University robotics labs need a right hand with four fingers and a thumb that bolts to the end of a small robot arm and handles objects made for people: tins, tools, switches. They order from a catalogue, run the hand for hours in research and teaching, and repair it themselves with hand tools. Fingers should adapt to an object's shape without a separate command for every joint. When the arm's stop button cuts the power, the grip must slacken so that the digits can be pushed open by hand.

The maker is a small robotics workshop with two assemblers and no budget for hardened mould tools. The hand works indoors, dry, at up to 30 °C.

| Need | Target or limit |
|---|---|
| Yearly volume | 200 hands |
| Wrist face to longest fingertip | at most 220 mm |
| Palm, digits aside | at most 110 mm wide, 70 mm deep |
| Mass with arm mount | at most 550 g |
| Load held by all five digits, without time limit | 1 kg |
| Squeeze of a curled fingertip, for 3 s | 12 N |
| Push that any fingertip pad must bear, at any bend | 12 N |
| Opening and closing, unloaded | once a second or faster |
| Life | 400,000 grasps |
| Outer surfaces in a 30 °C room | at most 55 °C |
| Supply from the arm | 6 V, at most 10 A |
| Commands from the arm | one half-duplex serial wire, 3.3 V |
| Arm end, fixed | round spigot that slides into a 50 mm bore, 45 mm long; eight radial M3 threads at 45°, 22 mm from its shoulder |
| Materials and bought parts | at most €600 a hand |

The designer's answer:

**1. What the fingertips ask of the hand**

One kilogram shared by five pads is 9.81 / 5 = 1.96 N on each. That load has no time limit, so it sets the motors' continuous torque. The 12 N squeeze lasts seconds and may use stall torque. The structure has to bear 12 N on every pad. With four fingers straight, the wrist then sees 12 N × (3 × 188 + 170 mm) = 8.8 N m.

**2. Seven servos in the palm for sixteen hinges**

Each finger has three hinges and the thumb four. A servo for every hinge would weigh 16 × 20 = 320 g; with the 344 g of everything else that makes 664 g, over the limit. Nor does a 23 × 12 × 27.5 mm servo fit a 22 mm middle link. I use seven, one for each finger and three for the thumb, all in the palm. They draw 7 × 1.3 = 9.1 A when all are stalled, and nine fewer servos also serve the cost aim.

**3. One cable bends a whole finger**

Rigid bars through all three joints would fix their ratio, so a tin touching the first link would stop the whole finger. One pull cable instead lets the outer links go on closing. A second cable, on equal drums of 3.3 mm radius, makes the two outer joints bend alike.

The spool winds at 9 mm radius, so stall pull is 0.59 / 0.009 = 66 N and rated pull 0.2 / 0.009 = 22 N. A fist takes 46 mm of cable, or about 291° of spool. 

**4. Springs open the hand**

A second pull cable for opening would need more pulleys and careful tensioning. Extension springs do the job and leave no second cable locked against a person's hand. Open, the knuckle spring gives 10.4 N mm against 7.5 N mm of finger weight. Soft rates of 0.24 to 0.39 N/mm keep the preload within a ninth for 0.7 mm of length error, and limit the swing of stress in the wire over 400,000 grasps.

**5. A thumb that swings by a crank**

A cable pulls one way only, and a spring for 100° of swing would work against the motor. A crank and link push both ways: 8.5 mm crank, 20.8 mm link and 9.2 mm lever turn 111° of crank into 100° of thumb. The thumb's two cables cross the swing axis on pulleys centred on it, so swinging takes in little cable.

**6. Torque for the held kilogram**

Figures are for straight digits, the worst reach, before friction. Springs are included, and the digits' weight.

| Axis | Needed | Available at rated torque |
|---|---|---|
| Finger knuckle | 1.96 N × 80 mm + 18 N mm = 0.17 N m | 22.2 N × 10.4 mm = 0.23 N m |
| Finger outer pair | 0.13 N m | 22.2 N × 12.6 mm = 0.28 N m |
| Thumb bend, with the curl cable's pull against it | 0.22 N m | 22.2 N × 10.5 mm = 0.23 N m |
| Thumb outer pair | 0.15 N m | 22.2 N × 16.8 mm = 0.37 N m |
| Thumb swing, from the cables crossing it, with the load in the thumb's bending plane | 30 N × 3.35 mm = 0.10 N m | 0.2 × 1.04 = 0.21 N m |

Pulleys are 2 × 6 × 2.5 mm ball bearings, which bear 99 N at rest and carry up to 98 N at stall. Three 5 mm bearings serve where the thumb's cables turn less.

**7. Printed links, and nylon where it is warm**

At 200 hands a year, moulds for links of this complexity would break the budget. Shell, cover, saddles and links are printed in PLA. The links lie on their backs, so their layers run along the finger. All four fingers are identical, which makes one set of jigs serve 800 fingers.

In a 30 °C room I estimate 67 °C at the servos and 46 °C at the shell. PLA would creep at the first figure, so frame, spools and crank are sintered PA12. The knuckle block is PA12 too, because its eye is loaded from every side.

Pads are cast silicone, keyed by undercuts and bonded. Hinges are 2 mm dowels, in holes reamed to 1.99 mm where they grip and 2.07 or 2.1 mm where they turn.

**8. Carrying the load to the arm**

Two screws, 8.3 mm behind the seat's front edge, hold each knuckle. A 12 N push on the tip loads each by 12 × 83.8 / 8.3 / 2 = 61 N. The shell's flanks are thick beams that deepen toward the wrist and run into a flange with four M3 inserts. A turned aluminium collar and barrel join it to the arm's 50 mm spigot.

**9. Wires that never cross a joint**

All servos share one serial bus, so any lead fits any of seven sockets on a board across the wrist. A 10 A fuse guards the inlet and a 2 A fuse each servo. The arm's lead carries 6 V, ground and the command wire. USB-C is for firmware.

**Building a hand**

1. Ream the prints, cast the pads and melt in the wrist inserts.
2. Pin pulleys, links and springs into digits, tie the coupling cables and bond the tip pads.
3. Fit servos, spools with their cables, and the thumb to the frame.
4. Screw the board into the shell, set in the frame, slide in the swing axle and secure it, screw the frame down and plug in the leads.
5. Screw each finger and its saddle to its seat.
6. Lay the pull cables through the open channels, draw them taut and clamp them at the nails.
7. Add link pads, padded cover, collar and barrel.

**Changing a servo**

1. Take off the cover, then the fingers, by three screws each.
2. Undo the axle's two keeper screws and push it back with a slave pin.
3. Unplug the leads, unscrew the frame and lift it out with the thumb. No pressed pin is disturbed.

**Check against the brief**

| Target | Verdict |
|---|---|
| 200 a year | No hardened moulds; the printing and assembly hours for four hands a week must be worked out |
| Length | Met: 108 + 42.6 + 22 + 25.4 = 198 of 220 mm |
| Palm | Met: 95 of 110 mm wide, 59 of 70 mm deep over wrist flange and pad |
| Mass | Met: 484 of 550 g, partly estimated |
| 1 kg held | To be tested for heat, creep and friction; torque suffices before friction, with each digit loaded in its bending plane, but the thumb has little to spare, see below. Missed, at about 0.5 kg, if it must also hold when nipped against the thumb |
| 12 N squeeze | To be tested; before friction, the knuckle gives it where the load's line passes within 56 mm (66 N × 10.4 mm, less the spring) |
| 12 N borne | Missed: the middle link lacks its margin, see below; the other links are to be tested |
| Speed | 291° at 690°/s is 0.42 s each way, 1.2 cycles a second; spring return to be tested |
| 400,000 grasps | To be tested |
| 55 °C surfaces | Estimated 46 °C; to be tested |
| Supply | 9.1 A with all servos stalled + 0.6 A for the board = 9.7 of 10 A; the servos' spread must be measured and their current limit set to suit |
| Command wire | Met: one wire, half-duplex at 3.3 V |
| Arm spigot | 50 mm bore, 51 mm deep; eight 3.4 mm holes 20 mm from the rim, which meet the threads with the rim 2 mm off the shoulder. The bore's tolerance must still be set |
| Slack grip without power | No brakes; push-open effort to be tested |
| Repair with hand tools | Screws, plugs, cable ties and a slave pin for a servo; to be tested. A way to change a digit's pressed pins by hand must be found |
| €600 | Not costed, which must be done before release; served by seven servos, identical fingers and printing |

Trade-offs I accept:

- A straight finger presses with only about 8 N.
- The thumb's cables are held to 0.47 N m until it has swung 45°.
- The nail stands about 1 mm past the pad, so a hard pinch can roll onto it.
- The coupling cables have no tensioner.
- About half of each spring's preload is wound-in tension, which must be checked on the first batch.

Open points, which the model that follows doesn't yet settle:

- The main pulleys have almost no margin at stall, 98 of 99 N. They need stronger bearings, or less stall torque if the 12 N squeeze allows it.
- Thumb bend has about 5% left for friction, and a load across the thumb takes 1.96 N × 100 mm = 0.20 of the swing's 0.21 N m, and the cables' share can take it past that. Both drives must gain torque before release.
- A load nipped against the thumb's pad alone should stay near 0.5 kg. A heavier one, lifted on stall torque, would fall once its 3 s end. The controller must therefore keep the thumb's three servos within their rated 0.2 N m, so that a load too heavy for the thumb slips while it still stands on the table. Only a separate squeeze command may give the thumb stall torque, for 3 s. The manual must forbid lifting on that command, because the load could still fall. The model has neither this limit nor the command yet.
- The middle link has less than the usual margin of 1.5 beside its spring pin under 12 N, and if it breaks, the load falls. Before any hand is released, the wall round that pin must grow until the margin is 1.5, which may cost some bend or a thicker finger.
- Question to the buyer, to be answered before release: must the full kilogram also hold when nipped against the thumb? If so, that need is missed by half, and a stronger thumb drive has to be worked out.

design.py (build123d, millimetres) builds the pieces and their assembly, and ends with product, the parts list, where each made piece names the folder of its shop programs. Its other words: bodies: what moves as one, the first standing still; joins: how the copies of a body hold; joints: a tree, each at 0 in the pose drawn; stops: copies that meet at the end of a range; loops: pins that close a linkage; couples: gears, screws, belts and cables; springs: their two ends; cables: drawn only; order: each copy with the way it comes from, and how far; show: about six seconds of the product at work; stands: false if it is held, hung or bolted down; mounted: what a wall, door or bench holds; hosted: borne by the machine named in part_of; part_of: the larger machine; yearly: how many are made in a year; spec: the ratings, loads, sizes and flows of such a product; drives: what moves each axis; tools: tool points with their payload; harnesses: wires and cables with their ends, holds and runs, cut to length. Part 1 of 3:

FILE: design.py
"""Five-finger tendon-driven right hand: 16 hinges, 7 bus servos in the palm, printed in PLA and nylon."""
import functools
import math
from types import SimpleNamespace

from build123d import *


CUT, KEEP = Mode.SUBTRACT, Mode.INTERSECT

# The hand's frame: x from the wrist face to the fingertips, y toward the thumb, z out of the back.
WRIST_HEIGHT, HAND_PITCH = 133.9, 35
HAND = Pos(0, 0, WRIST_HEIGHT) * Rot(0, 0, -90) * Rot(0, HAND_PITCH, 0)

# Fits
PIN_D, PIN_TIGHT, PIN_SLIP, PIN_FREE = 2, 1.99, 2.07, 2.1  # pin with a knurled end; holes reamed to grip, to slide and to run
LEAD_IN, SPOT_D = 0.3, 3.2  # each pin enters by a chamfer, and the ram stops on the spot face round it
SIDE_PLAY = 0.3  # beside each hinge cheek
PRINT_SWELL = 0.1  # the shell's upright seats print this much proud and are drawn back by it
PILOT, SMALL_PILOT, CLEAR, HEAD_ROOM = 1.6, 1.25, 2.3, 4.4  # for 2 and 1.6 mm tapping screws
WIDE_CLEAR, SOCKET_SLOT = 2.6, 0.6  # between two large prints, screws have ISO 273 coarse holes and the second spigot a socket this much longer than wide
PULLEY_D, PULLEY_W, PULLEY_SLOT = 6, 2.5, 2.8  # MR62ZZ, in a slot too close for the cable to slip beside it; bears 99 N at rest, and carries 98 N at most
KEEPER_D = 5  # MR52ZZ, where a thumb cable turns by less than 45 degrees; bears 50 N at rest, and carries 49 N at most
CABLE_D, CABLE_SLOT = 0.7, 1.4  # braid of 680 N
PULLEY_R, KEEPER_R = (PULLEY_D + CABLE_D) / 2, (KEEPER_D + CABLE_D) / 2
COUPLING_SLOT = 1.6  # the doubled coupling cable runs on equal drums close beside the pull cable
COUPLING_Y = (CABLE_SLOT + COUPLING_SLOT) / 2
COUPLING_FLARE, COUPLING_RELIEF = 3.7, 0.6  # in a fist that cable lifts off the first drum: its channel flares this far past the drum, and its slot reaches this far behind its pin

# Extension springs of 0.24, 0.39 and 0.28 N/mm in music wire, stretched 3.3, 5.3 and 2.8 on the open digit: 0.7 of scatter costs a ninth of the preload at most.
# Lengths are inside the ends; initial is the tension wound in, in N (120 to 140 MPa). The end coils cone down to a closed loop, which its pin or screw goes through,
# or to an open hook, which stands out further by hook and is drawn that far past its pin. For millions of full strokes the coils keep a safety of 1.2 to 1.4
KNUCKLE_SPRING = SimpleNamespace(wire=0.45, outer=4.8, coils=21.25, initial=1, hook=0)  # two crossed loops; 1.8 to 4.1 N; 10.4 N mm when open, against 7.5 of the finger's weight
LINK_SPRING = SimpleNamespace(wire=0.5, outer=4.2, coils=32, initial=1.8, hook=1.7)  # 3.9 to 7.4 N; 19 N mm when open, against 2 to 4 of the outer links' weight
ROOT_SPRING = SimpleNamespace(wire=0.45, outer=4.8, coils=18, initial=1, hook=1.7)  # 1.8 to 4.2 N; 20 N mm when open, against 12 of the thumb's weight
LOOP_BORE, HOOK_NOTCH = 2.1, 1.4  # bore of a loop and width of the notch in a link for a hook
SPRING_SLOT, KNUCKLE_GROOVE, ROOT_SLOT = (spring.outer + 0.4 for spring in (LINK_SPRING, KNUCKLE_SPRING, ROOT_SPRING))

# Digits. Each link has its joint at the origin, x toward the tip and z toward the back; points are (x, z).
FLEX = 90  # of each joint; with all three of a finger bent alike, its tip meets the palm at 86 to 89
KNEE = -6.2  # the faces on which a straight middle link stops
FINGER = SimpleNamespace(
    joint=(42.6, -1.5), hook=(12.6, 2.9), root_hook=(-0.4, 6.8), pulleys=[(9.2, -7.3), (17.2, -6.2), (31.6, -6.2)],
    tongue=8.6, hub=3.7, drum=3.3, middle=22, half=7.4, backs=(6, 4.7, 3.4), arch=[(6.4, -7.3), (8.8, -10.3), (11.4, -10.3), (14.7, -3.8)],
    guide=(10, -9.6), tip=25.4, depth=9.7, sector=(1.8, -5.6), sector_r=3.5, nail=-1.3,
    side=-1, root_pin=16, hinge_pin=14, spring_pin=12, loop_pin=8, pulley_pins=(12, 10, 10))  # the side that the pins enter from, and their lengths
THUMB = SimpleNamespace(
    joint=(35, 0), hook=(5, 5), root_hook=(5.6, 11.5), pulleys=[(22.7, -5.6)],
    tongue=11, hub=4.5, drum=4.1, middle=29, half=9.75, backs=(8, 5.2, 3.6), arch=[(7.5, -7.6), (13.7, -13.8), (15, -13.8), (21.6, -4.6)],
    guide=(13.3, -11.9), tip=28.5, depth=13, sector=(2.4, -8.2), sector_r=4.1, nail=-1.8,
    side=1, root_pin=18, hinge_pin=18, spring_pin=16, loop_pin=10, pulley_pins=(18,))
CATCH, SHORT_PIN = (-4.1, 4.9), 10  # the long spring's pin in a middle link; length of the pins of the short springs and in the tips
CATCH_EAR, CATCH_EYE = 4.8, 4.1  # round that pin; a finger's thin back closes under it too, to carry the open stop
KNOT_REACH = SHORT_PIN / 2 + 0.3  # the pin in a tip sits in a blind hole
GUIDE_R, COLLAR = 2, 1.5
PROXIMAL_ROWS = [(-3.6, 8.5, 9, 0.8, 0.56), (1.5, 8.5, 9, 0.7, 0.56), (14.5, 8.2, 5.5, 0.3, 0.72), (37, 7.7, 4.3, -0.6, 0.72)]  # x, half width, back, crease, crown
PROXIMAL_DEPTH, PAD_START, PAD_EDGE, PAD_CORE, PAD_HALF = 12, 15, -0.8, 6.4, 8.2
BARB, PAD_LIP = 0.7, (PAD_START, 30)  # the lips that key the pads
METACARPAL_ROWS = [(-6.5, 10.25, 10, 3.5, 0.7), (10, 10.25, 10, 3, 0.7), (30, 10, 7.4, 1.5, 0.7)]
METACARPAL_DEPTH = 12.8

# Knuckle block, pulley saddle and their seat, in the frame of the open finger
# Two screws draw saddle and block onto the seat, 8.3 behind its front edge: 12 N on the straight finger's tip pulls 61 N on each
SEAT_Z, SEAT_FRONT, BLOCK_W, BLOCK_REAR, BLOCK_R, BLOCK_FOOT = 3.3, -4, 8, -10.2, 3.5, -0.3
EYE_W = 10.6  # the block's eye, as long as the link's cheeks allow: it takes a sideways push on the finger
KEY_W, KEY_H, KEY_FRONT, KEY_PLAY = 3, 1.2, -5.6, 0.1  # a rib of the seat locates and clocks the block
SADDLE_HALF, SADDLE_REAR, SADDLE_TOP, SADDLE_HEAD, SADDLE_LUG = 7, -14.6, -6.5, -4.5, 8
SADDLE_SCREWS = [(-12.3, -4.8), (-12.3, 4.8)]
BASE_PULLEY, OPEN_STOP = (-16.2, -6.5), -2.4  # the pulley's eye has a wall of 1.5 and passes 1 or more under the spool, which its cable draws toward it
SADDLE_FOOT = BASE_PULLEY[1] - 3.8  # the lower end of that pulley's fork
COVER_NOTCH, LINK_NOTCH = 12.5, 6.5  # depth of the cover's notch and length of the proximal link's: at full bend the pull cable crosses both, clear of their ends
SHELL_HOOK, HOOK_STAND, HOOK_LEAN, HOOK_SCREW_D, KNUCKLE_SLOT = (-14.4, 14.5), 1.3, 10, 1.6, 5.6  # the screw leans no further, so that its hole stays clear of the spool
SPRING_FLOOR = [(-16.4, 12.4), (6, -1.8)]  # under the coils at full bend
KNUCKLES = {"index": (108, 32, 0, 4, 0), "middle": (108, 9, 0, 0, 0), "ring": (108, -14, 0, -4, 0), "little": (92, -38.5, -6, -11, 6)}  # x, y, z, fan, roll
CURL = {"index": 1, "middle": 1, "ring": 1, "little": 7, "thumb": 4}

# Thumb root, in the frame of the thumb base: the bend axis at the origin, x away from the swing axis
SWING, SWING_POSE, BEND, BEND_POSE, BEND_REST = 100, 90, 55, 4, 5
SWING_Y, SWING_Z, ROOT_X, ROOT_REACH = 27, -25, 22.5, 19
BASE_R, BASE_ENDS, ROOT_HUB = 5.5, (-16.3, 7.3), 5
BASE_HOOK, BEND_LEVEL, BEND_KNOT, KEEPER_X = (-8.9, 11.4), -10.5, (13.5, -9.3), -13  # at full bend the root spring's two pins hold it clear of the curl cable
KEEPER, BEND_PULLEY = (KEEPER_X, KEEPER_R), (-8.6, BEND_LEVEL - KEEPER_R)
ROOT_SHOULDER = [(4, -5.3), (11.1, -13.5)]  # meets the base at full bend
ROOT_BRIDGE = [(-3.4, 4.4), (-3.4, 10.5)]  # meets the base when open
CRANK_R, CRANK_D, CRANK_Y, CRANK_Z, CRANK_SEAT, CRANK_TOP = 8.5, 17.6, 7, -23, 10.4, 11.5
LEVER_R, LEVER_ANGLE, LINK_LENGTH, LINK_PIN = 9.2, 42, 20.8, 10  # 111 degrees of crank swing the thumb 100, with 1.04 to 1.37 times the servo's torque
LINK_LEVEL, LINK_T, LINK_W, LINK_EYE = -3.1, 4, 4.6, 7  # the eyes of link, crank and lever carry 116 N at most, at stall
LINK_SLOT, OVERSWING = LINK_T + 2 * SIDE_PLAY, 3  # the slots' floors stop the link this far past each end, well short of dead centre
LEVER = (LEVER_R * math.cos(math.radians(LEVER_ANGLE)) - ROOT_REACH, LEVER_R * math.sin(math.radians(LEVER_ANGLE)))
AXLE_X, AXLE_L, AXLE_EXIT = 10, 35, 49  # the plain swing axle slides through two open bores, and a screw across each keeps it

# Servo, in its own frame: z along the shaft from the case's top, x toward the far end of the case
CASE_X, CASE_W, CASE_H, CASE_STEP = (-6, 17), 12, 27.5, 4
EAR_HOLES, EAR_Z, EAR_END, PLATE_T, PLATE_HALF, SEAT_PLAY = (-8.3, 19.3), (-10.5, -8.5), 2, 4, 8, 0.2
HORN_D, HORN_Z, HORN_SCREW, HORN_BOSS, HORN_TOP, LEAD_EXIT = 12.6, (0.6, 2.8), 4.7, 4.2, 3.8, (17, 0, -25)
PLATE_END, NUT_W, NUT_H = EAR_HOLES[1] + 2.8, 4, 1.6
SEAT_WINDOW = (6, 2.6)  # height and width of the opening where the seat of the little finger's servo runs into that of the curl servo
EAR_BAR, LEAD_NOTCH = 6, (1.4, 3.8)  # depth of the bars under the ears; depth and width of the lead's way past the far one
ROW_ROOF, ROW_BEAM_END = 13, PLATE_END + 1.5  # the three servos in a row hang between a roof this deep and a beam that ends here, which take their cables' pull
SPOOL_R, SPOOL_RIM, SPOOL_Z, SPOOL_LEVEL, SPOOL_CHORD, CRANK_SLOT = 9, 9.7, (1.4, 5.4), 3.5, 3.8, 6.5
SPOOL_X, SPOOL_PITCH, SPOOL_HEIGHT, LITTLE_SPOOL, LITTLE_LEAN = 88.4, 21.5, 5.5, (-48, 8), 4
SPOOL_ROW = {"index": 1, "middle": 0, "ring": -1}  # pitches from the hand's middle
HOOD_R, HOOD_WALL = SPOOL_RIM + 0.4, 1.2  # a hood over each spool, too close for a slack cable to cross the rim
CURL_SPOOL, CURL_SLANT, BEND_SLANT = (19.6, 19.2, 5.5), -19, 4  # the bend spool is turned in from the shell's flank
BEND_SPOOL = (ROOT_X - BEND_LEVEL - SPOOL_R * math.sin(math.radians(BEND_SLANT)), 32.5, 0.5)

# Palm. Rows: x, little finger's edge, thumb's edge, palm, back, fullness of the back and of the palm
PALM_ROWS = [(0, -27.9, 27.9, -31, 17.4, 3.3, 2.2), (4.5, -29.5, 30, -32, 17.6, 3.4, 2.2),
             (15, -34, 37.5, -34.6, 18.1, 3.7, 2.4), (26, -37.6, 43.7, -35.5, 18.4, 3.9, 2.6), (38, -40.6, 46.6, -35.2, 18.5, 4.1, 2.8),
             (50, -43, 47.2, -34.2, 18.6, 4.2, 2.9), (65, -45.6, 46.2, -29.8, 18.6, 4.3, 3), (80, -48, 44.4, -22, 18.6, 4.4, 3.2), (94, -48, 42.6, -16, 18.4, 4.4, 3.4),
             (108, -47, 41, -12, 18, 4.4, 3.6)]
PALM_MID, WALL, PARTING, SKIRT = -5, 1.8, -9, -14
KNUCKLE_SLOPE, KNUCKLE_BLEND = [(89, 21.4), (106.5, 4.6)], 3
SHELL_FRONT = [(92.3, -33.8), (104, -20.3), (106.5, -18), (106.5, 60)]
ROOM_FRONT, COVER_FRONT, FIST_ROOM = 92.8, 99, 12.7
# The shell's flanks are thick beams that deepen toward the wrist and run into its flange, well below the USB-C window. Its rim, and plans of their inner faces
RIM = [(-1, SKIRT), (44, SKIRT), (65, PARTING)]
LITTLE_FLANK = [(7.1, -21), (7.1, -25.4), (8.2, -26.6), (8.2, -27.6), (19.8, -27.6), (44, -36.6), (68, -37.2), (68, -60)]
THUMB_FLANK = [(ROOM_FRONT, 38.5), (78, 38.5), (65, 42.2), (48, 42.2), (40, 40.8), (28.2, 40.8), (24, 33.3), (9.5, 24)]
BACK_RIB, BACK_RIB_W = [(56, 22), (56, 16), (66, 10.8), (82.5, 10.8), (82.5, 6), (86, 1.5), (93.5, 1.5), (93.5, 16), (88, 16), (88, 22)], 4.4  # between the spools
WRIST_R, WRIST_T, WRIST_WALL, WRIST_BORE, WRIST_CIRCLE = 27.5, 5, 6, 32, 43  # four M3 inserts
SLIT_W, SLIT_L, LEAD_SLOT, LEAD_SLOT_W = 1.6, 19.3, [(12.8, 4.7), (28.8, -3.8)], 8
VENTS = [((27.2, 1.6, 18.4), 4, -28, 0), ((23.7, 22.4, 17.6), 4.5, 71, 0), ((36.6, 39.3, 14.7), 3.8, 90, 35), ((39.4, 42, 13), 2.2, 90, 45)]  # place, length, heading, lean
COVER_SCREWS, COVER_SEAT, COVER_PEG_D = [(80.8, 35.2), (69.6, -40.3)], -2, 4.3
TAB_SCREW, TAB_HALF, TAB_Z = (2.6, 0), 4, (-30, -28.2)  # the cover's third screw, reached with the hand on its arm
FRAME_FEET, FOOT_Z = [(78.5, 10.75), (78.5, -10.75), (35.5, -13.5), (49.5, 20.8)], (4, 10.4)
PILOT_FEET, PEG_D, PEG_H = FRAME_FEET[::2], 4, 1.4  # two posts locate the frame by a spigot
PALM_PAD = [(13, -26, 11), (32, 4, 10), (48, 11, 12), (59, 37, 3), (89, 35, 3), (90, -17, 4), (76, -23, 10), (70, -35, 9)]
PAD_BEVEL = (2.5, 1.1)  # across the face and down the rim
PAD_PROUD, PAD_SUNK, STUD_D, PAD_STUDS = 1.4, 0.4, 3, [(29, -9), (68, -27), (72, 28), (84, -10.75), (84, 10.75)]

# Controller board across the wrist: its x is the hand's y, its y the hand's z
BOARD_X, BOARD_T = 8.6, 1.6
BOARD_OUTLINE = [(-27, -13), (-22.4, -20.4), (-16, -24.4), (14, -24.4), (21, -18), (21, 13), (-19, 13), (-27, 6)]
BOARD_SCREW, BOARD_REST, USB_AT = (-19.6, -18.2), (17.2, -12.6), (-23.9, -1)  # slots hold its edges; a driver passes the servos to its one screw
INLET_AT, COMMAND_AT, BUS_TIE, SUPPLY_TIE, SUPPLY_WAY = (-1.5, 0), (-2.2, 10.2), (65, -SPOOL_PITCH / 2, -17.8), (35.5, -2.8, 9.25), (-0.5, 0, 1)
SOCKETS = {"index": (-12.8, 6.4), "middle": (-12.8, 0), "ring": (-12.8, -6.4), "thumb bend": (-12.8, -12.8), "thumb swing": (-11, -19.2), "little": (-1.5, -6.4), "thumb": (-1.5, -12.8)}

# Arm adapter: a collar on the wrist face and a barrel that takes the arm's last joint
COLLAR_D, COLLAR_T, SPIGOT_H, NOSE_D, NOSE_BORE, SINK_D = 54, 8, 2, 28, 13, 6.72  # countersinks for ISO 10642 M3
BARREL_D, BARREL_L, BARREL_WALL, BARREL_FLOOR, BARREL_BAND, BARREL_HOLES, BARREL_CLOCK = 54, 54, 2, 3, 5, 34, 22.5
GROOVE_W, GROOVE_DEEP, GROOVE_BREAK = 1.1, 0.5, 0.2  # behind the band; both its edges are broken
MARK_W, MARK_DEEP, MARK_L, MARK_CLOCKS = 1.5, 0.7, 3.5, (8.5, 14.5)  # the wrist's two zero marks, beside the collar


# ---------------------------------------------------------------- features

def turned(point, angle, origin=(0, 0)):
    """A link's point (x, z) after the link has bent by angle about its joint at origin."""
    c, s = math.cos(math.radians(angle)), math.sin(math.radians(angle))
    return origin[0] + point[0] * c + point[1] * s, origin[1] - point[0] * s + point[1] * c


def outline(points, plane):
    """A polygon on the plane; a third number rounds that corner."""
    with BuildSketch(plane) as sketch:
        Polygon(*[p[:2] for p in points], align=None)
        for p in points:
            if len(p) == 3:
                fillet(sketch.vertices().sort_by_distance(p[:2])[0], p[2])
    return sketch.sketch


def across(points, width, mode=Mode.ADD, at=Location()):
    """A side profile (x, z), extruded evenly to both sides."""
    extrude(at * outline(points, Plane.XZ.offset(-width / 2)), width, mode=mode)


def upright(points, z0, z1, mode=Mode.ADD, at=Location()):
    """A plan (x, y), extruded from z0 to z1."""
    extrude(at * outline(points, Plane.XY.offset(z0)), z1 - z0, mode=mode)


def lengthwise(points, x0, x1, mode=Mode.ADD):
    """A section (y, z), extruded from x0 to x1."""
    extrude(outline(points, Plane.YZ.offset(x0)), x1 - x0, mode=mode)


def corners(u, v, *radius):
    return [(u[0], v[0], *radius), (u[1], v[0], *radius), (u[1], v[1], *radius), (u[0], v[1], *radius)]


def post(xy, d, z0, z1, mode=Mode.ADD, at=Location()):
    """A round boss or hole along z."""
    with Locations(at * Pos(*xy, (z0 + z1) / 2)):
        Cylinder(d / 2, abs(z1 - z0), mode=mode)


def axial(yz, d, x0, x1, mode=Mode.ADD):
    """A round boss or hole along x."""
    post(yz, d, x0, x1, mode, Plane.YZ.location)


def hub(xz, d, width, mode=Mode.ADD):
    """A round boss or pocket across a link."""
    post(xz, d, -width / 2, width / 2, mode, Plane.XZ.location)


def mouth(at, d, spot=0):
    """The lead-in of a hole that runs along -z from its place, under a spot face of that height."""
    r = d / 2 + LEAD_IN
    above = [(SPOT_D / 2, 0), (SPOT_D / 2, spot), (0, spot)] if spot else [(0, 0)]
    revolve(at * outline([(0, -r), (r, 0), *above], Plane.XZ), Axis.Z.located(at), mode=CUT)


def spigot_sockets(pair, d, z, depth, lead_in=0):
    """Sockets from the face at z for two spigots: a round one that locates, and a slot toward it that only clocks."""
    (x0, y0), (x1, y1) = pair
    with BuildSketch(Plane.XY.offset(z), mode=Mode.PRIVATE) as plan:
        with Locations((x0, y0)):
            Circle(d / 2)
        with Locations((x1, y1)):
            SlotOverall(d + SOCKET_SLOT, d, math.degrees(math.atan2(y1 - y0, x1 - x0)))
    inward = (0, 0, math.copysign(1, depth))
    extrude(plan.sketch, abs(depth), inward, mode=CUT)
    if lead_in:
        extrude(Pos(0, 0, math.copysign(lead_in, depth)) * plan.sketch, -math.copysign(lead_in, depth), taper=-45, mode=CUT)


def cross_holes(holes, reach=15):
    """Pin holes across a link: place, diameter, and the y at which the pin enters. They reach that far past its middle."""
    for (x, z), d, y in holes:
        post((x, z), d, -math.copysign(15, y), math.copysign(reach, y), CUT, Plane.XZ.location)
        mouth(Plane((x, y, z), z_dir=(0, y, 0)).location, d, 6 * (d == PIN_TIGHT))


def tongue_nose(x, width, way):
    """Lead-in on both flanks of a tongue that ends at x and enters its fork that way."""
    for side in (-1, 1):
        upright([(x - way * 1.5, side * (width / 2 + 0.25)), (x + way * 0.5, side * (width / 2 - 0.75)), (x + way * 0.5, side * (width / 2 + 0.25))], -14, 8, CUT)


def digit_section(x, half, back, crease, crown, depth):
    """Across a link: an arched back, a crease along each side and a half-round palm side."""
    with BuildSketch(Plane.YZ.offset(x)) as sketch:
        with BuildLine():
            Polyline((half, half - depth), (half, crease), (crown * half, back), (-crown * half, back), (-half, crease), (-half, half - depth))
            ThreePointArc((-half, half - depth), (0, -depth), (half, half - depth))
        make_face()
        fillet(sketch.vertices().group_by(Axis.Y)[-1], 0.45 * half)
    return sketch.sketch


def half_round(half, depth, x0, x1, top):
    """A bar with a link's half-round palm side."""
    with BuildPart() as bar:
        lengthwise([(half, top), (-half, top), (-half, -depth, half - 0.3), (half, -depth, half - 0.3)], x0, x1)
    return bar.part


# ---------------------------------------------------------------- fingers and thumb

def coupling_pin(d):
    """The coupling cable is doubled round this pin, close behind the drum so that the two joints bend alike."""
    return d.joint[0] - d.drum - 1.7, d.joint[1]


def knot_pin(d):
    """Both ends of the coupling cable are drawn taut on the straight digit and tied round this pin across the nail."""
    return d.hub + 2.5, d.backs[1] - 3.2


def link_front(d):
    """The far end of a digit's first link: it stops the next link when open and at full bend."""
    (x0, z0), (x1, z1) = (turned(p, FLEX) for p in d.arch[:2])
    far = (x0 + (x1 - x0) * (-14 - z0) / (z1 - z0), -14)
    return [turned(p, 0, d.joint) for p in (far, (x0, z0), (KNEE, 0), (KNEE, 14))]


def link_tongue(d):
    """The tongue of a first link, with the spring's channel, the coupling drum and the slot of the cable's loop."""
    (x, z), top, back = d.joint, d.arch[0][0] - 0.1, CATCH[1] - (CATCH_EYE if d is FINGER else PIN_D) / 2 - SIDE_PLAY
    across([(x - 8, z - top), (x - 3, z - top, 2), (x + 0.6 * d.hub, z - 0.75 * d.hub), (x, z + back), (x - 8, z + back)], d.tongue)
    hub(d.joint, 2 * d.hub, d.tongue)
    across([(x - 8, -14), (x - 8, z - 1.4), (x, z - 3.5), (x, z - 1), (x + 6, z - 1), (x + 6, -14)], CABLE_SLOT, CUT)
    loop = coupling_pin(d)
    across([(loop[0] - 1.9, z + d.hub), (loop[0] - 1.9, loop[1] - 1.2), (loop[0] - COUPLING_RELIEF, z - d.drum), (loop[0] - COUPLING_RELIEF, -14),
            (x + 6, -14), (x + 6, z - 1), (x, z - 1), (x - 2.6, z + d.hub)], COUPLING_SLOT, CUT, Pos(0, COUPLING_Y, 0))
    hub(d.joint, 2 * d.drum, d.tongue)
    tongue_nose(x + d.hub, d.tongue, 1)
    floor = z - CATCH[0] - LINK_SPRING.outer / 2  # under the spring at full bend
    across([(d.hook[0] - 2.1, 14), (d.hook[0] - 2.1, floor), (x + 6, floor), (x + 6, 14)], SPRING_SLOT, CUT)


def gripped(d, pins):
    """Holes of pins (place, length) that are pressed in until they lie evenly in their link."""
    return [(xz, PIN_TIGHT, d.side * length / 2) for xz, length in pins]


def loop_pin_middle(d):
    """The coupling cable's pin ends flush with the tongue's flank on the cable's side; its knurl lies in solid plastic."""
    return (d.tongue - d.loop_pin) / 2


def first_holes(d):
    pins = [((0, 0), d.root_pin), *zip(d.pulleys, d.pulley_pins), (d.hook, d.spring_pin), (d.root_hook, SHORT_PIN)]
    return [(d.joint, PIN_FREE, d.side * d.tongue / 2), (coupling_pin(d), PIN_TIGHT, loop_pin_middle(d) + d.side * d.loop_pin / 2), *gripped(d, pins)]


def fork_holes(d):
    return gripped(d, [((0, 0), d.hinge_pin), ((d.middle, 0), d.hinge_pin), (CATCH, d.spring_pin)])


def tongue_hole(d):
    return [((0, 0), PIN_FREE, d.side * d.tongue / 2)]


def knot_hole(d):
    return gripped(d, [(knot_pin(d), SHORT_PIN)])


THUMB_BASE_HOLES = [((0, 0), PIN_FREE, THUMB.side * BASE_R), *gripped(THUMB, [(BEND_PULLEY, SHORT_PIN), (BASE_HOOK, SHORT_PIN)])]
BLOCK_HOLES = [((0, 0), PIN_SLIP, FINGER.side * EYE_W / 2)]
SADDLE_HOLES = gripped(FINGER, [(BASE_PULLEY, SADDLE_LUG)])


def pad_bed():
    """The part of a proximal link that its pad wraps, with a groove each side for the pad's lips."""
    with BuildPart() as bed:
        add(half_round(PAD_CORE, PROXIMAL_DEPTH - 1.8, 0, 50, 2))
        for side in (-1, 1):
            lengthwise(corners((side * PAD_CORE - BARB, side * PAD_CORE + BARB), (PAD_EDGE - 2.6, PAD_EDGE)), *PAD_LIP, CUT)
    return bed.part


def make_proximal_link():
    face, first = -SADDLE_TOP, FINGER.pulleys[0]
    with BuildPart() as link:
        loft([digit_section(*row, PROXIMAL_DEPTH) for row in PROXIMAL_ROWS], ruled=True)
        across([(-BLOCK_R, -3.6, 3.3), (face, -3.6), (face, -15.5), *link_front(FINGER), (10, 8.8), (OPEN_STOP, 8.8, 1.9), (OPEN_STOP, 4), (-BLOCK_R, 2.5)], 30, KEEP)
        chamfer(link.edges().sort_by_distance((face, 0, -PROXIMAL_DEPTH))[0], 0.7)
        # Bed of the pad
        add(Pos(PAD_START + 15, 0, PAD_EDGE - 10) * Box(30, 30, 20, mode=Mode.PRIVATE) - pad_bed(), mode=CUT)
        link_tongue(FINGER)
        # Fork round the knuckle block, and the notch for the knuckle spring
        across([(-5, -3.7), (face, -3.7), (face, 0.3), (3.9, 0.3), (3.9, 3.9, 3.5), (-5, 3.9)], BLOCK_W + 2 * SIDE_PLAY, CUT)
        across([(-5, -3.7), (3.9, -3.7), (3.9, 3.9, 3.5), (-5, 3.9)], EYE_W + 2 * SIDE_PLAY, CUT)
        across([(-5, 0), (1.8, 0), (1.8, 12), (-5, 12)], KNUCKLE_GROOVE, CUT)
        # A scallop beside each ear of the spring's pin
        for side in (-1, 1):
            upright([(-5, side * SHORT_PIN / 2), (2, side * SHORT_PIN / 2, 3), (10, side * 9), (-5, side * 9)], FINGER.root_hook[1] - 1.8, 10, CUT)
        # Pulley channel, open until the pad goes on
        roof, end = first[1] - PULLEY_D / 2 - SIDE_PLAY, FINGER.pulleys[-1][0] + PULLEY_R + 0.2
        across([(face - 1, roof), (PAD_START + 1, roof), (PAD_START + 1, -14), (end, -14), (end, -2.1), (face - 1, -2.1)], PULLEY_SLOT, CUT)
        across([(face - 1, -14), (face + LINK_NOTCH, -14), (face + LINK_NOTCH, -9), (face - 1, -9)], CABLE_SLOT, CUT)
        cross_holes(first_holes(FINGER))
    return link.part


def make_link_pad():
    with BuildPart() as pad:
        add(half_round(PAD_HALF, PROXIMAL_DEPTH + 0.2, PAD_START, 40, PAD_EDGE))
        add(pad_bed(), mode=CUT)
        across([(0, -15.5), *[(x - 0.3, z) for x, z in link_front(FINGER)], (0, 12.5)], 30, KEEP)
    return pad.part


def tip_shoulder(d):
    """Where the cheeks of the middle link stop the tip when it is straight."""
    return 0.7 * d.hub


def forked_link(d):
    """A middle link: a fork at each end, and an arch that holds the pull cable down."""
    cheek, gap, root = d.hub + 0.1, d.tongue + 2 * SIDE_PLAY, d.arch[0][0] + 0.2
    nose, ridge = 0.8 * d.hub, d.backs[1] - 1.1
    shoulder = [turned(p, 0, (d.middle, 0)) for p in ((nose, 0.2 * nose), (tip_shoulder(d), 0.5 * nose), (tip_shoulder(d), ridge), (-cheek - 0.3, ridge), (-cheek - 0.3, 10))]
    with BuildPart() as link:
        loft([digit_section(x, d.half, back, crease, 0.72, 0.3 - d.arch[1][1]) for x, back, crease in ((-7, d.backs[0], 0.8), (d.middle + 5, d.backs[1] - 0.2, 0.2))], ruled=True)
        hub(CATCH, CATCH_EAR, d.spring_pin)
        across([(KNEE, 2.5), (-2.5, -4.3, 3), (0, -5.6), *d.arch, (d.middle + nose, -nose, nose), *shoulder, (KNEE, 10)], 30, KEEP)
        across([(-8, -16), (root, -16), (root, -1.6), (0.75 * d.hub, d.hub + 0.3, 3), (-8, d.hub + 0.3)], gap, CUT)
        if d is FINGER:
            hub(CATCH, CATCH_EYE, d.spring_pin)
        # The spring's slot, and the notch in which its hook passes the pin
        across(corners((-8, CATCH[0] + 2.2), (0, 12)), SPRING_SLOT, CUT)
        across(corners((CATCH[0], CATCH[0] + PIN_D / 2 + LINK_SPRING.hook + LINK_SPRING.wire + 0.5), (0, 12)), HOOK_NOTCH, CUT)
        reach = d.middle - d.depth
        across([(reach - 0.3, -cheek - 1), (d.middle + 6, -cheek - 1), (d.middle + 6, 8), (d.middle - cheek - 0.3, 8), (d.middle - cheek - 0.3, 3), (reach - 0.3, 3, 2)], gap, CUT)
        add(Pos(d.middle, 0, 0) * Rot(0, FLEX, 0) * half_round(d.half + 0.3, d.depth, cheek + 0.2, 20, 2), mode=CUT)
        # Ways of the pull cable, over a rounded guide, and of the coupling cable
        x, top = d.guide[0], d.guide[1] + GUIDE_R
        across([(0, 0), (0, -20), (x - GUIDE_R, -20), (x - GUIDE_R, top, 1.9), (x + GUIDE_R, top, 1.9), (x + GUIDE_R, -20), (d.middle, -20), (d.middle, 0)], 2, CUT)
        across([(0, -d.drum - COUPLING_FLARE), (d.middle, d.drum - 0.5), (d.middle, d.drum), (0.8 * d.middle, d.drum - 0.3), (0, 0.6 - d.drum)], 2 * COUPLING_Y + COUPLING_SLOT, CUT)
        cross_holes(fork_holes(d))
    return link.part


def pad_start(d):
    return d.hub + 0.5 + COLLAR


def nail_bed(d):
    """Side profile of all that lies on the pad's side of the nail."""
    return [(pad_start(d), -20), (pad_start(d), d.nail), (0.72 * d.tip, d.nail, 14), (d.tip + 1, 2.2), (d.tip + 1, -20)]


def tip_rib(d):
    """The bone of a fingertip, undercut at its foot and behind the collar for the pad's lips."""
    half = d.half - 4.4
    side = [(half - BARB, d.nail + 1), (half - BARB, d.nail - 1.4), (half, d.nail - 1.8), (half, 2.1 - d.depth, half - 1.5)]
    with BuildPart() as rib:
        across([(pad_start(d) - 0.5, d.nail + 0.5), (pad_start(d) - 0.5, 3.6 - d.depth), (pad_start(d) + 2, 3.6 - d.depth), (pad_start(d) + 2, 2.2 - d.depth),
                (0.45 * d.tip, 2.2 - d.depth, 3), (0.72 * d.tip, d.nail + 0.5)], 20)
        lengthwise([*side, *[(-y, *rest) for y, *rest in side[::-1]]], 0, d.tip, KEEP)
        # The pull cable's way through the pad
        across(corners((pad_start(d) - 0.5, tip_way(d) + 0.8), (-d.depth - 1, d.nail)), CABLE_SLOT)
    return rib.part


def tip_screw(d):
    """Seat of the screw that the pull cable is tied round and clamped under."""
    return d.hub + 8.6, d.backs[1] - 3


def tip_way(d):
    """Where the pull cable comes up through the nail."""
    return d.hub + 4.5


def tip_link(d):
    """A tip: tongue with the cable's sector, collar, hard nail and a rib that keys the pad."""
    (sx, sz), way = d.sector, tip_way(d)
    with BuildPart() as link:
        loft([digit_section(x, d.half, back, 0.3, 0.72, d.depth) for x, back in ((0, d.backs[1]), (d.tip + 1, d.backs[2]))], ruled=True)
        across([(d.hub + 0.5, -20), (d.hub + 0.5, 0.2 * d.hub), (tip_shoulder(d), 0.55 * d.hub), (tip_shoulder(d), 10), (40, 10), (40, -20)], 30, KEEP)
        with BuildSketch(Plane.XY.offset(-20)):
            with Locations((0.52 * d.tip, 0)):
                Ellipse(0.48 * d.tip, d.half + 0.4)
                Rectangle(20, 30, align=(Align.MAX, Align.CENTER))
        extrude(amount=30, mode=KEEP)
        across(nail_bed(d), 30, CUT)
        add(tip_rib(d))
        with BuildSketch(Plane.XZ):
            Circle(d.hub)
            with Locations(d.sector):
                Circle(d.sector_r + 0.7)
            Polygon((sx - d.sector_r - 0.6, sz), (d.hub + 1, sz), (d.hub + 1, d.backs[1] - 1), (0, d.hub - 0.1), align=None)
            Polygon(*corners((d.hub + 1, 20), (-20, 0)), align=None, mode=CUT)
        extrude(amount=d.tongue / 2, both=True)
        add(half_round(d.half + 0.1, d.depth, -10, 40, 10), mode=KEEP)
        # Grooves of the pull cable and of the coupling cable
        across([(-6, sz), (-6, -20), (way + 0.8, -20), (way + 0.8, 8), (way - 0.8, 8), (way - 0.8, d.nail), (sx + 0.8 * d.sector_r, sz)], CABLE_SLOT, CUT)
        hub(d.sector, 2 * d.sector_r, CABLE_SLOT)
        (px, pz), (x, z) = knot_pin(d), tip_screw(d)
        across([(-6, -14), (1.6, -14), (-1, 0), (0, pz - 1.9), (px + 1.9, pz - 1.9, 1.8), (px + 1.9, 8), (-6, 8)], COUPLING_SLOT, CUT, Pos(0, COUPLING_Y, 0))
        across(corners((px, way), (pz - 1.9, 8)), CABLE_SLOT, CUT)
        hub((0, 0), 2 * d.drum, d.tongue)
        tongue_nose(-d.hub, d.tongue, -1)
        # Hollow for the coupling cable's knot, and the seat of the pull cable's screw
        upright(corners((0, px + 0.9), (-2.8, 2.8), 1), max(pz + 2, d.hub), 8, CUT)
        across(corners((way, x), (z, 8)), CABLE_SLOT, CUT)
        post((x, 0), 4.2, z, 8, CUT)
        post((x, 0), PILOT, z - 5.9, z, CUT)
        cross_holes(tongue_hole(d))
        cross_holes(knot_hole(d), KNOT_REACH)
    return link.part


def tip_dome(d):
    """The round of a fingertip: share of its length, of its width, and of the rise of its middle."""
    rows = [(-0.05, 1, 0), (0.15, 1, 0), (0.34, 0.99, 0.02), (0.5, 0.96, 0.14), (0.66, 0.88, 0.32), (0.82, 0.71, 0.58), (0.93, 0.5, 0.82), (1, 0.23, 1)]
    x0, z0 = pad_start(d), d.half - d.depth + 0.1
    with BuildPart() as dome:
        for along, wide, rise in rows:
            with BuildSketch(Plane((x0 + along * (d.tip - 1.1 - x0), 0, z0 + rise * (1.2 - z0)), x_dir=(0, 0, 1), z_dir=(1, 0, 0))):
                Circle(wide * d.half)
        loft()
    return dome.part


def tip_pad(d):
    with BuildPart() as pad:
        add(tip_dome(d))
        across(nail_bed(d), 30, KEEP)
        add(tip_rib(d), mode=CUT)
    return pad.part


def make_middle_link():
    return forked_link(FINGER)


def make_distal_link():
    return tip_link(FINGER)


def make_tip_pad():
    return tip_pad(FINGER)


def make_thumb_proximal():
    return forked_link(THUMB)


def make_thumb_distal():
    return tip_link(THUMB)


def make_thumb_pad():
    return tip_pad(THUMB)


def make_knuckle_block():
    with BuildPart() as block:
        across([(SEAT_FRONT + SIDE_PLAY, -BLOCK_R), (BLOCK_R, -BLOCK_R, 3.4), (BLOCK_R, BLOCK_R, 3.4), (OPEN_STOP, BLOCK_R), (OPEN_STOP, 6.2), (SEAT_FRONT, 7.2, 0.5), (SEAT_FRONT, BLOCK_FOOT),
                (SEAT_FRONT + SIDE_PLAY, BLOCK_FOOT)], EYE_W)
        across(corners((BLOCK_REAR, OPEN_STOP), (-BLOCK_R, SEAT_Z)), BLOCK_W)
        upright(corners((SADDLE_REAR, SEAT_FRONT), (-SADDLE_HALF, SADDLE_HALF), 0.6), BLOCK_FOOT, SEAT_Z)
        across([*SPRING_FLOOR, (6, 12)], KNUCKLE_GROOVE, CUT)
        across(corners((SEAT_FRONT, OPEN_STOP), (SEAT_Z, 8)), KNUCKLE_GROOVE, CUT)
        across(corners((SADDLE_REAR - 1, KEY_FRONT + SIDE_PLAY), (SEAT_Z - KEY_H - 0.2, 5)), KEY_W + KEY_PLAY, CUT)
        upright([(SADDLE_REAR, -KEY_W / 2 - 0.5), (SADDLE_REAR + KEY_W, 0), (SADDLE_REAR, KEY_W / 2 + 0.5)], SEAT_Z - KEY_H - 0.2, 5, CUT)  # leads the block onto its rib
        tongue_nose(BLOCK_R, EYE_W, 1)
        for xy in SADDLE_SCREWS:
            post(xy, CLEAR, -5, 5, CUT)
        cross_holes(BLOCK_HOLES)
    return block.part


def make_pulley_saddle():
    (px, pz), root = BASE_PULLEY, SADDLE_REAR + 0.2
    with BuildPart() as saddle:
        upright(corners((SADDLE_REAR, SEAT_FRONT), (-SADDLE_HALF, SADDLE_HALF), 0.6), SADDLE_TOP, BLOCK_FOOT)
        upright(corners((-8, -0.4), (-3.2, 3.2), 3), SADDLE_TOP, -BLOCK_R)
        for x, y in SADDLE_SCREWS:
            upright(corners((x - 6, x + HEAD_ROOM / 2), sorted((y - math.copysign(2.1, y), 3 * y)), 2), -9, SADDLE_HEAD, CUT)
        # Fork of the pulley; its cheeks take the pin's whole knurl
        across([(px - 3.5, SADDLE_FOOT, 2), (root, SADDLE_FOOT, 1), (root, pz + 4.5), (px - 1.2, pz + 2.2), (px - 3.5, pz + 1.8)], SADDLE_LUG)
        hub(BASE_PULLEY, 5, SADDLE_LUG - 1.2)
        across(corners((BLOCK_REAR - 0.2, 2), (-BLOCK_R - 0.2, 5)), BLOCK_W + 0.3, CUT)
        across([(-21, SADDLE_FOOT - 1), (2, SADDLE_FOOT - 1), (2, SADDLE_TOP + 0.6), (px + PULLEY_R, SADDLE_TOP + 0.6), (px + PULLEY_R, 1), (-21, 1)], PULLEY_SLOT, CUT)
        for xy in SADDLE_SCREWS:
            post(xy, CLEAR, -5, 5, CUT)
        cross_holes(SADDLE_HOLES)
    return saddle.part


def make_thumb_metacarpal():
    with BuildPart() as link:
        loft([digit_section(*row, METACARPAL_DEPTH) for row in METACARPAL_ROWS], ruled=True)
        across([(-6, -5.3, 5), *ROOT_SHOULDER, *link_front(THUMB), ROOT_BRIDGE[1], (ROOT_BRIDGE[0][0], 6.5), (-6, 3, 3)], 30, KEEP)
        across([(0.5, 9), (THUMB.root_hook[0], THUMB.root_hook[1] + 4, 2.4), (10.7, 9)], SHORT_PIN)
        link_tongue(THUMB)
        # Fork round the base, the root spring's slot and the curl cable's channel
        across([(-8, -6), ROOT_SHOULDER[0], (0, 0), ROOT_BRIDGE[0], (ROOT_BRIDGE[0][0], 14), (-8, 14)], 2 * (BASE_R + SIDE_PLAY), CUT)
        hub((0, 0), 2 * ROOT_HUB + 0.8, 2 * (BASE_R + SIDE_PLAY), CUT)
        across([(-8, 0), (1, 0), (8.6, 7.6), (8.6, 15), (-8, 15)], ROOT_SLOT, CUT)
        across([(0, 4.2), (12.5, 4.2), (12.5, 1.2), (23, -1.4), (27, -1.4), (31, -3.6), (35, -4.7), (40, -4.7), (40, -13), (22, -9), (19, -9), (17, -3), (0, 0)], PULLEY_SLOT, CUT)
        # The bend cable's slot and the pocket for its knot
        across([(4, BEND_KNOT[1] + 0.8), (BEND_KNOT[0], BEND_KNOT[1] + 0.8), (BEND_KNOT[0], BEND_KNOT[1] - 0.8), (4, -14.5)], CABLE_SLOT, CUT)
        post((BEND_KNOT[0] + 1, 0), 3.2, -14, BEND_KNOT[1] + 1.8, CUT)
        cross_holes(first_holes(THUMB))
    return link.part


KEEPER_PINS = [(BASE_ENDS[0], 10), (BASE_ENDS[1] - 8, 8)]  # start and length
LEVER_PIN = (LINK_LEVEL - LINK_PIN / 2, LINK_PIN)


def linkage(swing):
    """Headings of the crank and of the link, from the crank's pin to the lever's, in the frame of the swing axis."""
    reach = Vector(SWING_Y - CRANK_Y, CRANK_Z - SWING_Z) + Vector(LEVER_R, 0).rotate(Axis.Z, LEVER_ANGLE + swing)
    crank = math.degrees(math.atan2(reach.Y, reach.X) + math.acos((reach.length ** 2 + CRANK_R ** 2 - LINK_LENGTH ** 2) / (2 * CRANK_R * reach.length)))
    link = reach - Vector(CRANK_R, 0).rotate(Axis.Z, crank)
    return SimpleNamespace(crank=crank, link=math.degrees(math.atan2(link.Y, link.X)))


def make_thumb_base():
    (z0, z1), (hx, hz), axis = BASE_ENDS, BASE_HOOK, (-ROOT_REACH, 0)
    bent = [turned(p, BEND + BEND_REST) for p in ROOT_SHOULDER]
    rest = [turned(p, BEND_REST) for p in ROOT_BRIDGE]
    with BuildPart() as base:
        across([(-ROOT_REACH, z0), (bent[1][0], z0), bent[0], (0, 0), *rest, (hx + 1, hz + 2.6, 2), (hx - 2.3, hz + 2, 2), (hx - 2.4, z1), (-ROOT_REACH, z1)], 2 * BASE_R)
        post(axis, 2 * BASE_R, z0, z1)
        hub((0, 0), 2 * ROOT_HUB, 2 * BASE_R)
        # Forked lever for the swing link
        upright(corners((0, LEVER_R + LINK_EYE / 2), (-LINK_EYE / 2, LINK_EYE / 2), LINK_EYE / 2 - 0.1), LEVER_PIN[0], sum(LEVER_PIN), at=Pos(*axis) * Rot(0, 0, LEVER_ANGLE))
        post(LEVER, LINK_EYE + 2 * SIDE_PLAY, LINK_LEVEL - LINK_SLOT / 2, LINK_LEVEL + LINK_SLOT / 2, CUT)
        upright(corners((-20, 3), (-LINK_W / 2, 8)), LINK_LEVEL - LINK_SLOT / 2, LINK_LEVEL + LINK_SLOT / 2, CUT, Pos(*LEVER) * Rot(0, 0, linkage(-OVERSWING).link + OVERSWING))
        # Each cable passes between a pulley on the swing axis and a keeper
        for level in (BEND_LEVEL, PULLEY_R):
            upright([(-26, -7), (-15, -7), (-15, -1), (KEEPER_X + 3, -1), (KEEPER_X + 3, 7), (-26, 7)], level - PULLEY_SLOT / 2, level + PULLEY_SLOT / 2, CUT)
        across([(-11.5, -18), (0, -18), (0, BEND_LEVEL + 1.5), (-11.5, BEND_LEVEL + 1.5)], PULLEY_SLOT, CUT)
        across([(-11.5, PULLEY_R - 1.5), (-3.4, PULLEY_R - 1.5), (-3.4, -3.4), (2.2, -3.4), (7, -8), (7, 8), (-5.5, 8), (-5.5, PULLEY_R + 1.5), (-11.5, PULLEY_R + 1.5)], PULLEY_SLOT, CUT)
        across([(hx - 3, 14), (hx - 3, z1), (-7.6, 7), (-1, 3.6), (7, -1), (7, 14)], ROOT_SLOT, CUT)
        post(axis, PIN_FREE, z0, z1, CUT)
        post(LEVER, PIN_TIGHT, BEND_LEVEL, z1, CUT)
        post(KEEPER, PIN_TIGHT, z0, z1, CUT)
        mouth(Pos(*LEVER, sum(LEVER_PIN)), PIN_TIGHT, z1)
        mouth(Pos(*axis, z1), PIN_FREE)
        for end in (Pos(0, 0, z1), Pos(0, 0, z0) * Rot(180, 0, 0)):
            mouth(Pos(*KEEPER) * end, PIN_TIGHT)
        cross_holes(THUMB_BASE_HOLES)
    return base.part


def make_swing_link():
    with BuildPart() as link:
        with BuildSketch() as plan:
            Rectangle(LINK_LENGTH, LINK_W, align=(Align.MIN, Align.CENTER))
            with Locations((0, 0), (LINK_LENGTH, 0)):
                Circle(LINK_EYE / 2)
            fillet([v for v in plan.vertices() if abs(v.Y) > 1], 2)
            with Locations((0, 0), (LINK_LENGTH, 0)):
                Circle(PIN_FREE / 2, mode=CUT)
        extrude(amount=LINK_T / 2, both=True)
        for x in (0, LINK_LENGTH):
            mouth(Pos(x, 0, LINK_T / 2), PIN_FREE)
    return link.part


# ---------------------------------------------------------------- drives

CRANK_LAG = 180 - linkage(SWING + OVERSWING).crank + linkage(SWING + OVERSWING).link  # the link comes to lie along the horn's two screws
CRANK_PIN = (CRANK_R * math.cos(math.radians(CRANK_LAG)), -CRANK_R * math.sin(math.radians(CRANK_LAG)))


def horn_seat():
    """Recess, pilot and screw holes for the servo's round horn."""
    post((0, 0), HORN_D + 0.4, 0, HORN_Z[1], CUT)
    post((0, 0), HORN_BOSS + 0.3, 0, HORN_TOP + 0.2, CUT)
    for side in (-1, 1):
        post((side * HORN_SCREW, 0), CLEAR, 0, 12, CUT)

def make_spool():
    floor = SPOOL_R - CABLE_D / 2
    with BuildPart() as spool:
        revolve(outline([(0, SPOOL_Z[0]), (SPOOL_RIM, SPOOL_Z[0]), (SPOOL_RIM, SPOOL_LEVEL - 1.1), (floor, SPOOL_LEVEL - 0.2), (floor, SPOOL_LEVEL + 0.2),
                         (SPOOL_RIM, SPOOL_LEVEL + 1.1), (SPOOL_RIM, SPOOL_Z[1]), (0, SPOOL_Z[1])], Plane.XZ), Axis.Z)
        horn_seat()
        post((0, 0), 3, 0, 12, CUT)
        # The cable is threaded across the spool, and its knot sinks into a pocket in the rim
        upright(corners((-11, 11), (SPOOL_CHORD - 0.55, SPOOL_CHORD + 0.55)), HORN_Z[1], HORN_TOP + 0.2, CUT)
        upright(corners((-11, -4.4), (SPOOL_CHORD - 1.4, SPOOL_CHORD + 1.4)), HORN_Z[1], SPOOL_LEVEL + 1.1, CUT)
    return spool.part


def make_crank():
    slot = (CRANK_SLOT - LINK_SLOT / 2, CRANK_SLOT + LINK_SLOT / 2)
    with BuildPart() as crank:
        post((0, 0), CRANK_D, SPOOL_Z[0], CRANK_TOP)
        post(CRANK_PIN, LINK_EYE, SPOOL_Z[0], CRANK_TOP)
        horn_seat()
        post(CRANK_PIN, LINK_EYE + 2 * SIDE_PLAY, *slot, CUT)
        upright(corners((-14, 14), (-14, CRANK_PIN[1] + LINK_W / 2)), *slot, CUT)
        for x in (-HORN_SCREW, HORN_SCREW):
            upright(corners((x - CLEAR / 2, x + CLEAR / 2), (-3, 0)), *slot, CUT)
            post((x, 0), HEAD_ROOM, CRANK_SEAT, CRANK_TOP, CUT)
        post(CRANK_PIN, PIN_TIGHT, 0, 12, CUT)
        mouth(Pos(*CRANK_PIN, CRANK_TOP), PIN_TIGHT)
    return crank.part


def make_servo_case():
    with BuildPart() as case:
        upright(corners(CASE_X, (-CASE_W / 2, CASE_W / 2), 1), -CASE_H, -CASE_STEP)
        upright(corners((EAR_HOLES[0] - EAR_END, EAR_HOLES[1] + EAR_END), (-4, 4), 2), *EAR_Z)
        post((0, 0), 11.6, -CASE_STEP, 0)
        post((6.3, 0), 5, -CASE_STEP, -0.6)
        post((0, 0), 5, -8, 0, CUT)
        for x in EAR_HOLES:
            post((x, 0), 2.2, *EAR_Z, CUT)
    return case.part


def make_servo_output():
    with BuildPart() as output:
        post((0, 0), 4.95, -7.95, HORN_Z[0])
        post((0, 0), HORN_D, *HORN_Z)
        post((0, 0), HORN_BOSS, HORN_Z[1], HORN_TOP)
        for side in (-1, 1):
            post((side * HORN_SCREW, 0), 2, *HORN_Z, CUT)
    return output.part


def bearing(d):
    with BuildPart() as rings:
        Cylinder(d / 2, PULLEY_W)
        Hole(PIN_D / 2)
        with BuildSketch(Plane.XY.offset(PULLEY_W / 2), Plane.XY.offset(0.15 - PULLEY_W / 2)):
            Circle(d / 2 - 0.4)
            Circle(1.4, mode=CUT)
        extrude(amount=-0.15, mode=CUT)
    return rings.part


def make_pulley():
    return bearing(PULLEY_D)


def make_keeper_pulley():
    return bearing(KEEPER_D)


# Between the middles of a spring's two anchors as the hand stands, and the diameter of the inner one
KNUCKLE_SPRING.span, KNUCKLE_SPRING.anchor = math.dist(FINGER.root_hook, SHELL_HOOK), HOOK_SCREW_D
LINK_SPRING.span, LINK_SPRING.anchor = math.dist(THUMB.hook, turned(CATCH, CURL["thumb"], THUMB.joint)), PIN_D  # all five as in the thumb; 25.9 in any straight digit
ROOT_SPRING.span, ROOT_SPRING.anchor = math.dist(BASE_HOOK, turned(THUMB.root_hook, BEND_REST + BEND_POSE)), PIN_D


def free_length(spring):
    """Inside the loops: the close-wound body with its coned ends, two bores, and the room for a pin to enter the hook."""
    return round((spring.coils + 1.5) * spring.wire + 2 * LOOP_BORE + spring.hook, 2)


def fitted_length(spring):
    """Inside the loops: over the outsides of the two anchors."""
    return round(spring.span + (PIN_D + spring.anchor) / 2, 1)


def spring_tube(spring):
    with BuildPart() as tube:
        with BuildSketch():
            Circle(spring.outer / 2)
            Circle(spring.outer / 2 - spring.wire, mode=CUT)
        extrude(amount=fitted_length(spring))
    return tube.part


def make_knuckle_spring():
    return spring_tube(KNUCKLE_SPRING)


def make_link_spring():
    return spring_tube(LINK_SPRING)


def make_root_spring():
    return spring_tube(ROOT_SPRING)


# ---------------------------------------------------------------- palm

SEATS = {name: Pos(x, y, z) * Rot(0, 0, fan) * Rot(roll, 0, 0) for name, (x, y, z, fan, roll) in KNUCKLES.items()}
TO_FINGERS = Plane((0, 0, 0), x_dir=(0, 0, -1), z_dir=(1, 0, 0)).location * Pos(0, 0, -SPOOL_LEVEL)
LITTLE_DRIVE = SEATS["little"] * Rot(LITTLE_LEAN, 0, 0) * Pos(LITTLE_SPOOL[0], 0, LITTLE_SPOOL[1])
SERVOS = {
    **{name: Pos(SPOOL_X, k * SPOOL_PITCH, SPOOL_HEIGHT) * TO_FINGERS for name, k in SPOOL_ROW.items()},
    "little": LITTLE_DRIVE * Rot(0, 0, -90) * TO_FINGERS,
    "thumb": Pos(*CURL_SPOOL) * Rot(0, 0, 180 + CURL_SLANT) * TO_FINGERS,
    "thumb bend": Pos(*BEND_SPOOL) * Rot(0, 0, 180 + BEND_SLANT) * TO_FINGERS,
    "thumb swing": Plane((ROOT_X - LINK_LEVEL + CRANK_SLOT, CRANK_Y, CRANK_Z), x_dir=(0, -1, 0), z_dir=(-1, 0, 0)).location,
}
SWING_AXIS = Plane((ROOT_X, SWING_Y, SWING_Z), x_dir=(0, 1, 0), z_dir=(-1, 0, 0)).location
WRIST_LUG = (AXLE_X - 3.6, ROOT_X - BASE_ENDS[1] - SIDE_PLAY)
AXLE_SCREW, AXLE_STOP = (Pos(x, SWING_Y + 4.6, SWING_Z) * Rot(-90, 0, 0) for x in (AXLE_X - 1.1, AXLE_X + AXLE_L + 1.1))  # across the bores, at the axle's ends
FRAME_LUG = (ROOT_X - BASE_ENDS[0] + SIDE_PLAY, ROOT_X - LINK_LEVEL + CRANK_SLOT - EAR_Z[0] + PLATE_T)
HOOK_SCREW = Pos(SHELL_HOOK[0], 0, SHELL_HOOK[1]) * Rot(0, HOOK_LEAN, 0) * Pos(0, 0, HOOK_STAND)
WRIST = Plane((0, 0, PALM_MID), x_dir=(0, 0, 1), z_dir=(-1, 0, 0)).location
WRIST_HOLES = [Rot(0, 0, 45 + 90 * k) * Pos(WRIST_CIRCLE / 2, 0, 0) for k in range(4)]
BOARD = Plane.YZ.offset(BOARD_X).location


def palm_section(x, y0, y1, z0, z1, full_back, full_palm, grow):
    """A closed curve of two superellipses that meet at PALM_MID."""
    middle, half, points = (y0 + y1) / 2, (y1 - y0) / 2 + grow, []
    for k in range(25):
        c, s = math.cos(k * math.pi / 12), math.sin(k * math.pi / 12)
        full, high = (full_back, z1 - PALM_MID + grow) if s > 0 else (full_palm, PALM_MID - z0 + grow)
        reach = (abs(c) ** full + abs(s) ** full) ** (-1 / full)
        points.append(Vector(x, middle + half * c * reach, PALM_MID + high * s * reach))
    rises = [Vector(0, 0, points[k].Z - PALM_MID) for k in (1, 13)]
    return Wire([Edge.make_spline(arc, [rise, -rise], parameters=list(range(13)), scale=False) for arc, rise in zip((points[:13], points[12:]), rises)])


@functools.cache
def palm_body(grow=0.0):
    """The skin of the palm, grown or shrunk all round."""
    return Solid.make_loft([palm_section(*row, grow) for row in PALM_ROWS])


def finger_pocket(seat, depth):
    """Room for a knuckle block and its saddle."""
    side = [(8, SADDLE_HALF + SIDE_PLAY), (SADDLE_REAR - 1, SADDLE_HALF + SIDE_PLAY), (-20, SADDLE_LUG / 2 + 0.4)]
    upright([*side, *[(x, -y) for x, y in side[::-1]]], -depth, SEAT_Z, CUT, seat)


def slit(at, length):
    """A narrow opening through the back, along the x of its place."""
    upright(corners((-length / 2, length / 2), (-SLIT_W / 2, SLIT_W / 2), 0.5), 0, 20, CUT, at)


def spool_hoods():
    """Takes a hood for each spool out of the palm's room; the three in a row join the front wall."""
    for name, servo in SERVOS.items():
        if name != "thumb swing":
            top = 10 if name in SPOOL_ROW else SPOOL_Z[1] + 0.3
            upright(corners((-20, 0), (-HOOD_R - HOOD_WALL, HOOD_R + HOOD_WALL)), SPOOL_Z[0] - 0.3, top, CUT, servo)


def shell_room():
    with BuildPart() as room:
        add(palm_body(-WALL))
        upright([(WRIST_WALL, -19), *LITTLE_FLANK, (84, -60), (84, -31.8), (91, -31.8), (ROOM_FRONT, -29), *THUMB_FLANK, (WRIST_WALL, 20)], -40, 30, KEEP)
        across([(KNUCKLE_SLOPE[0][0] - 2.6, KNUCKLE_SLOPE[0][1]), (KNUCKLE_SLOPE[1][0] - 2.6, KNUCKLE_SLOPE[1][1]), (110, 30)], 120, CUT)
        upright(corners((SPRING_FLOOR[0][0] - WALL, 10), (-20, 6.6)), SEAT_Z, 30, CUT, SEATS["little"])
        upright([(74, -42), (74, -36), (77, -33.4), (85, -33.4), (85, -42)], 2, 30, CUT)
        spool_hoods()
    return room.part


def little_corner():
    """What the shell gives up in front of the little finger's knuckle."""
    with BuildPart() as corner:
        across([(SEAT_FRONT, -30), (SEAT_FRONT, 7.2), (SEAT_FRONT - 12, 20), (SEAT_FRONT - 12, 40), (40, 40), (40, -30)], 60, at=SEATS["little"])
        upright([(60, -60), (60, SHELL_FRONT[0][1] - 2), (84, SHELL_FRONT[0][1] - 2), *SHELL_FRONT[:3], (130, -18), (130, -60)], -40, 40, KEEP)
    return corner.part


def shell_side():
    """The shell's share of the skin: the back, sloped at the knuckles, with a skirt on each flank."""
    with BuildPart() as side:
        across([*RIM, (COVER_FRONT, PARTING), (KNUCKLE_SLOPE[1][0], -3, 4), (*KNUCKLE_SLOPE[1], KNUCKLE_BLEND), KNUCKLE_SLOPE[0], (-1, 30)], 120)
        add(little_corner(), mode=CUT)
        upright(corners((SEAT_FRONT, 10), (0, 15)), -20, 20, CUT, SEATS["index"])
        upright(corners((88.6, 93.8), (-36, -28)), -20, 2.4, CUT)
    return side.part
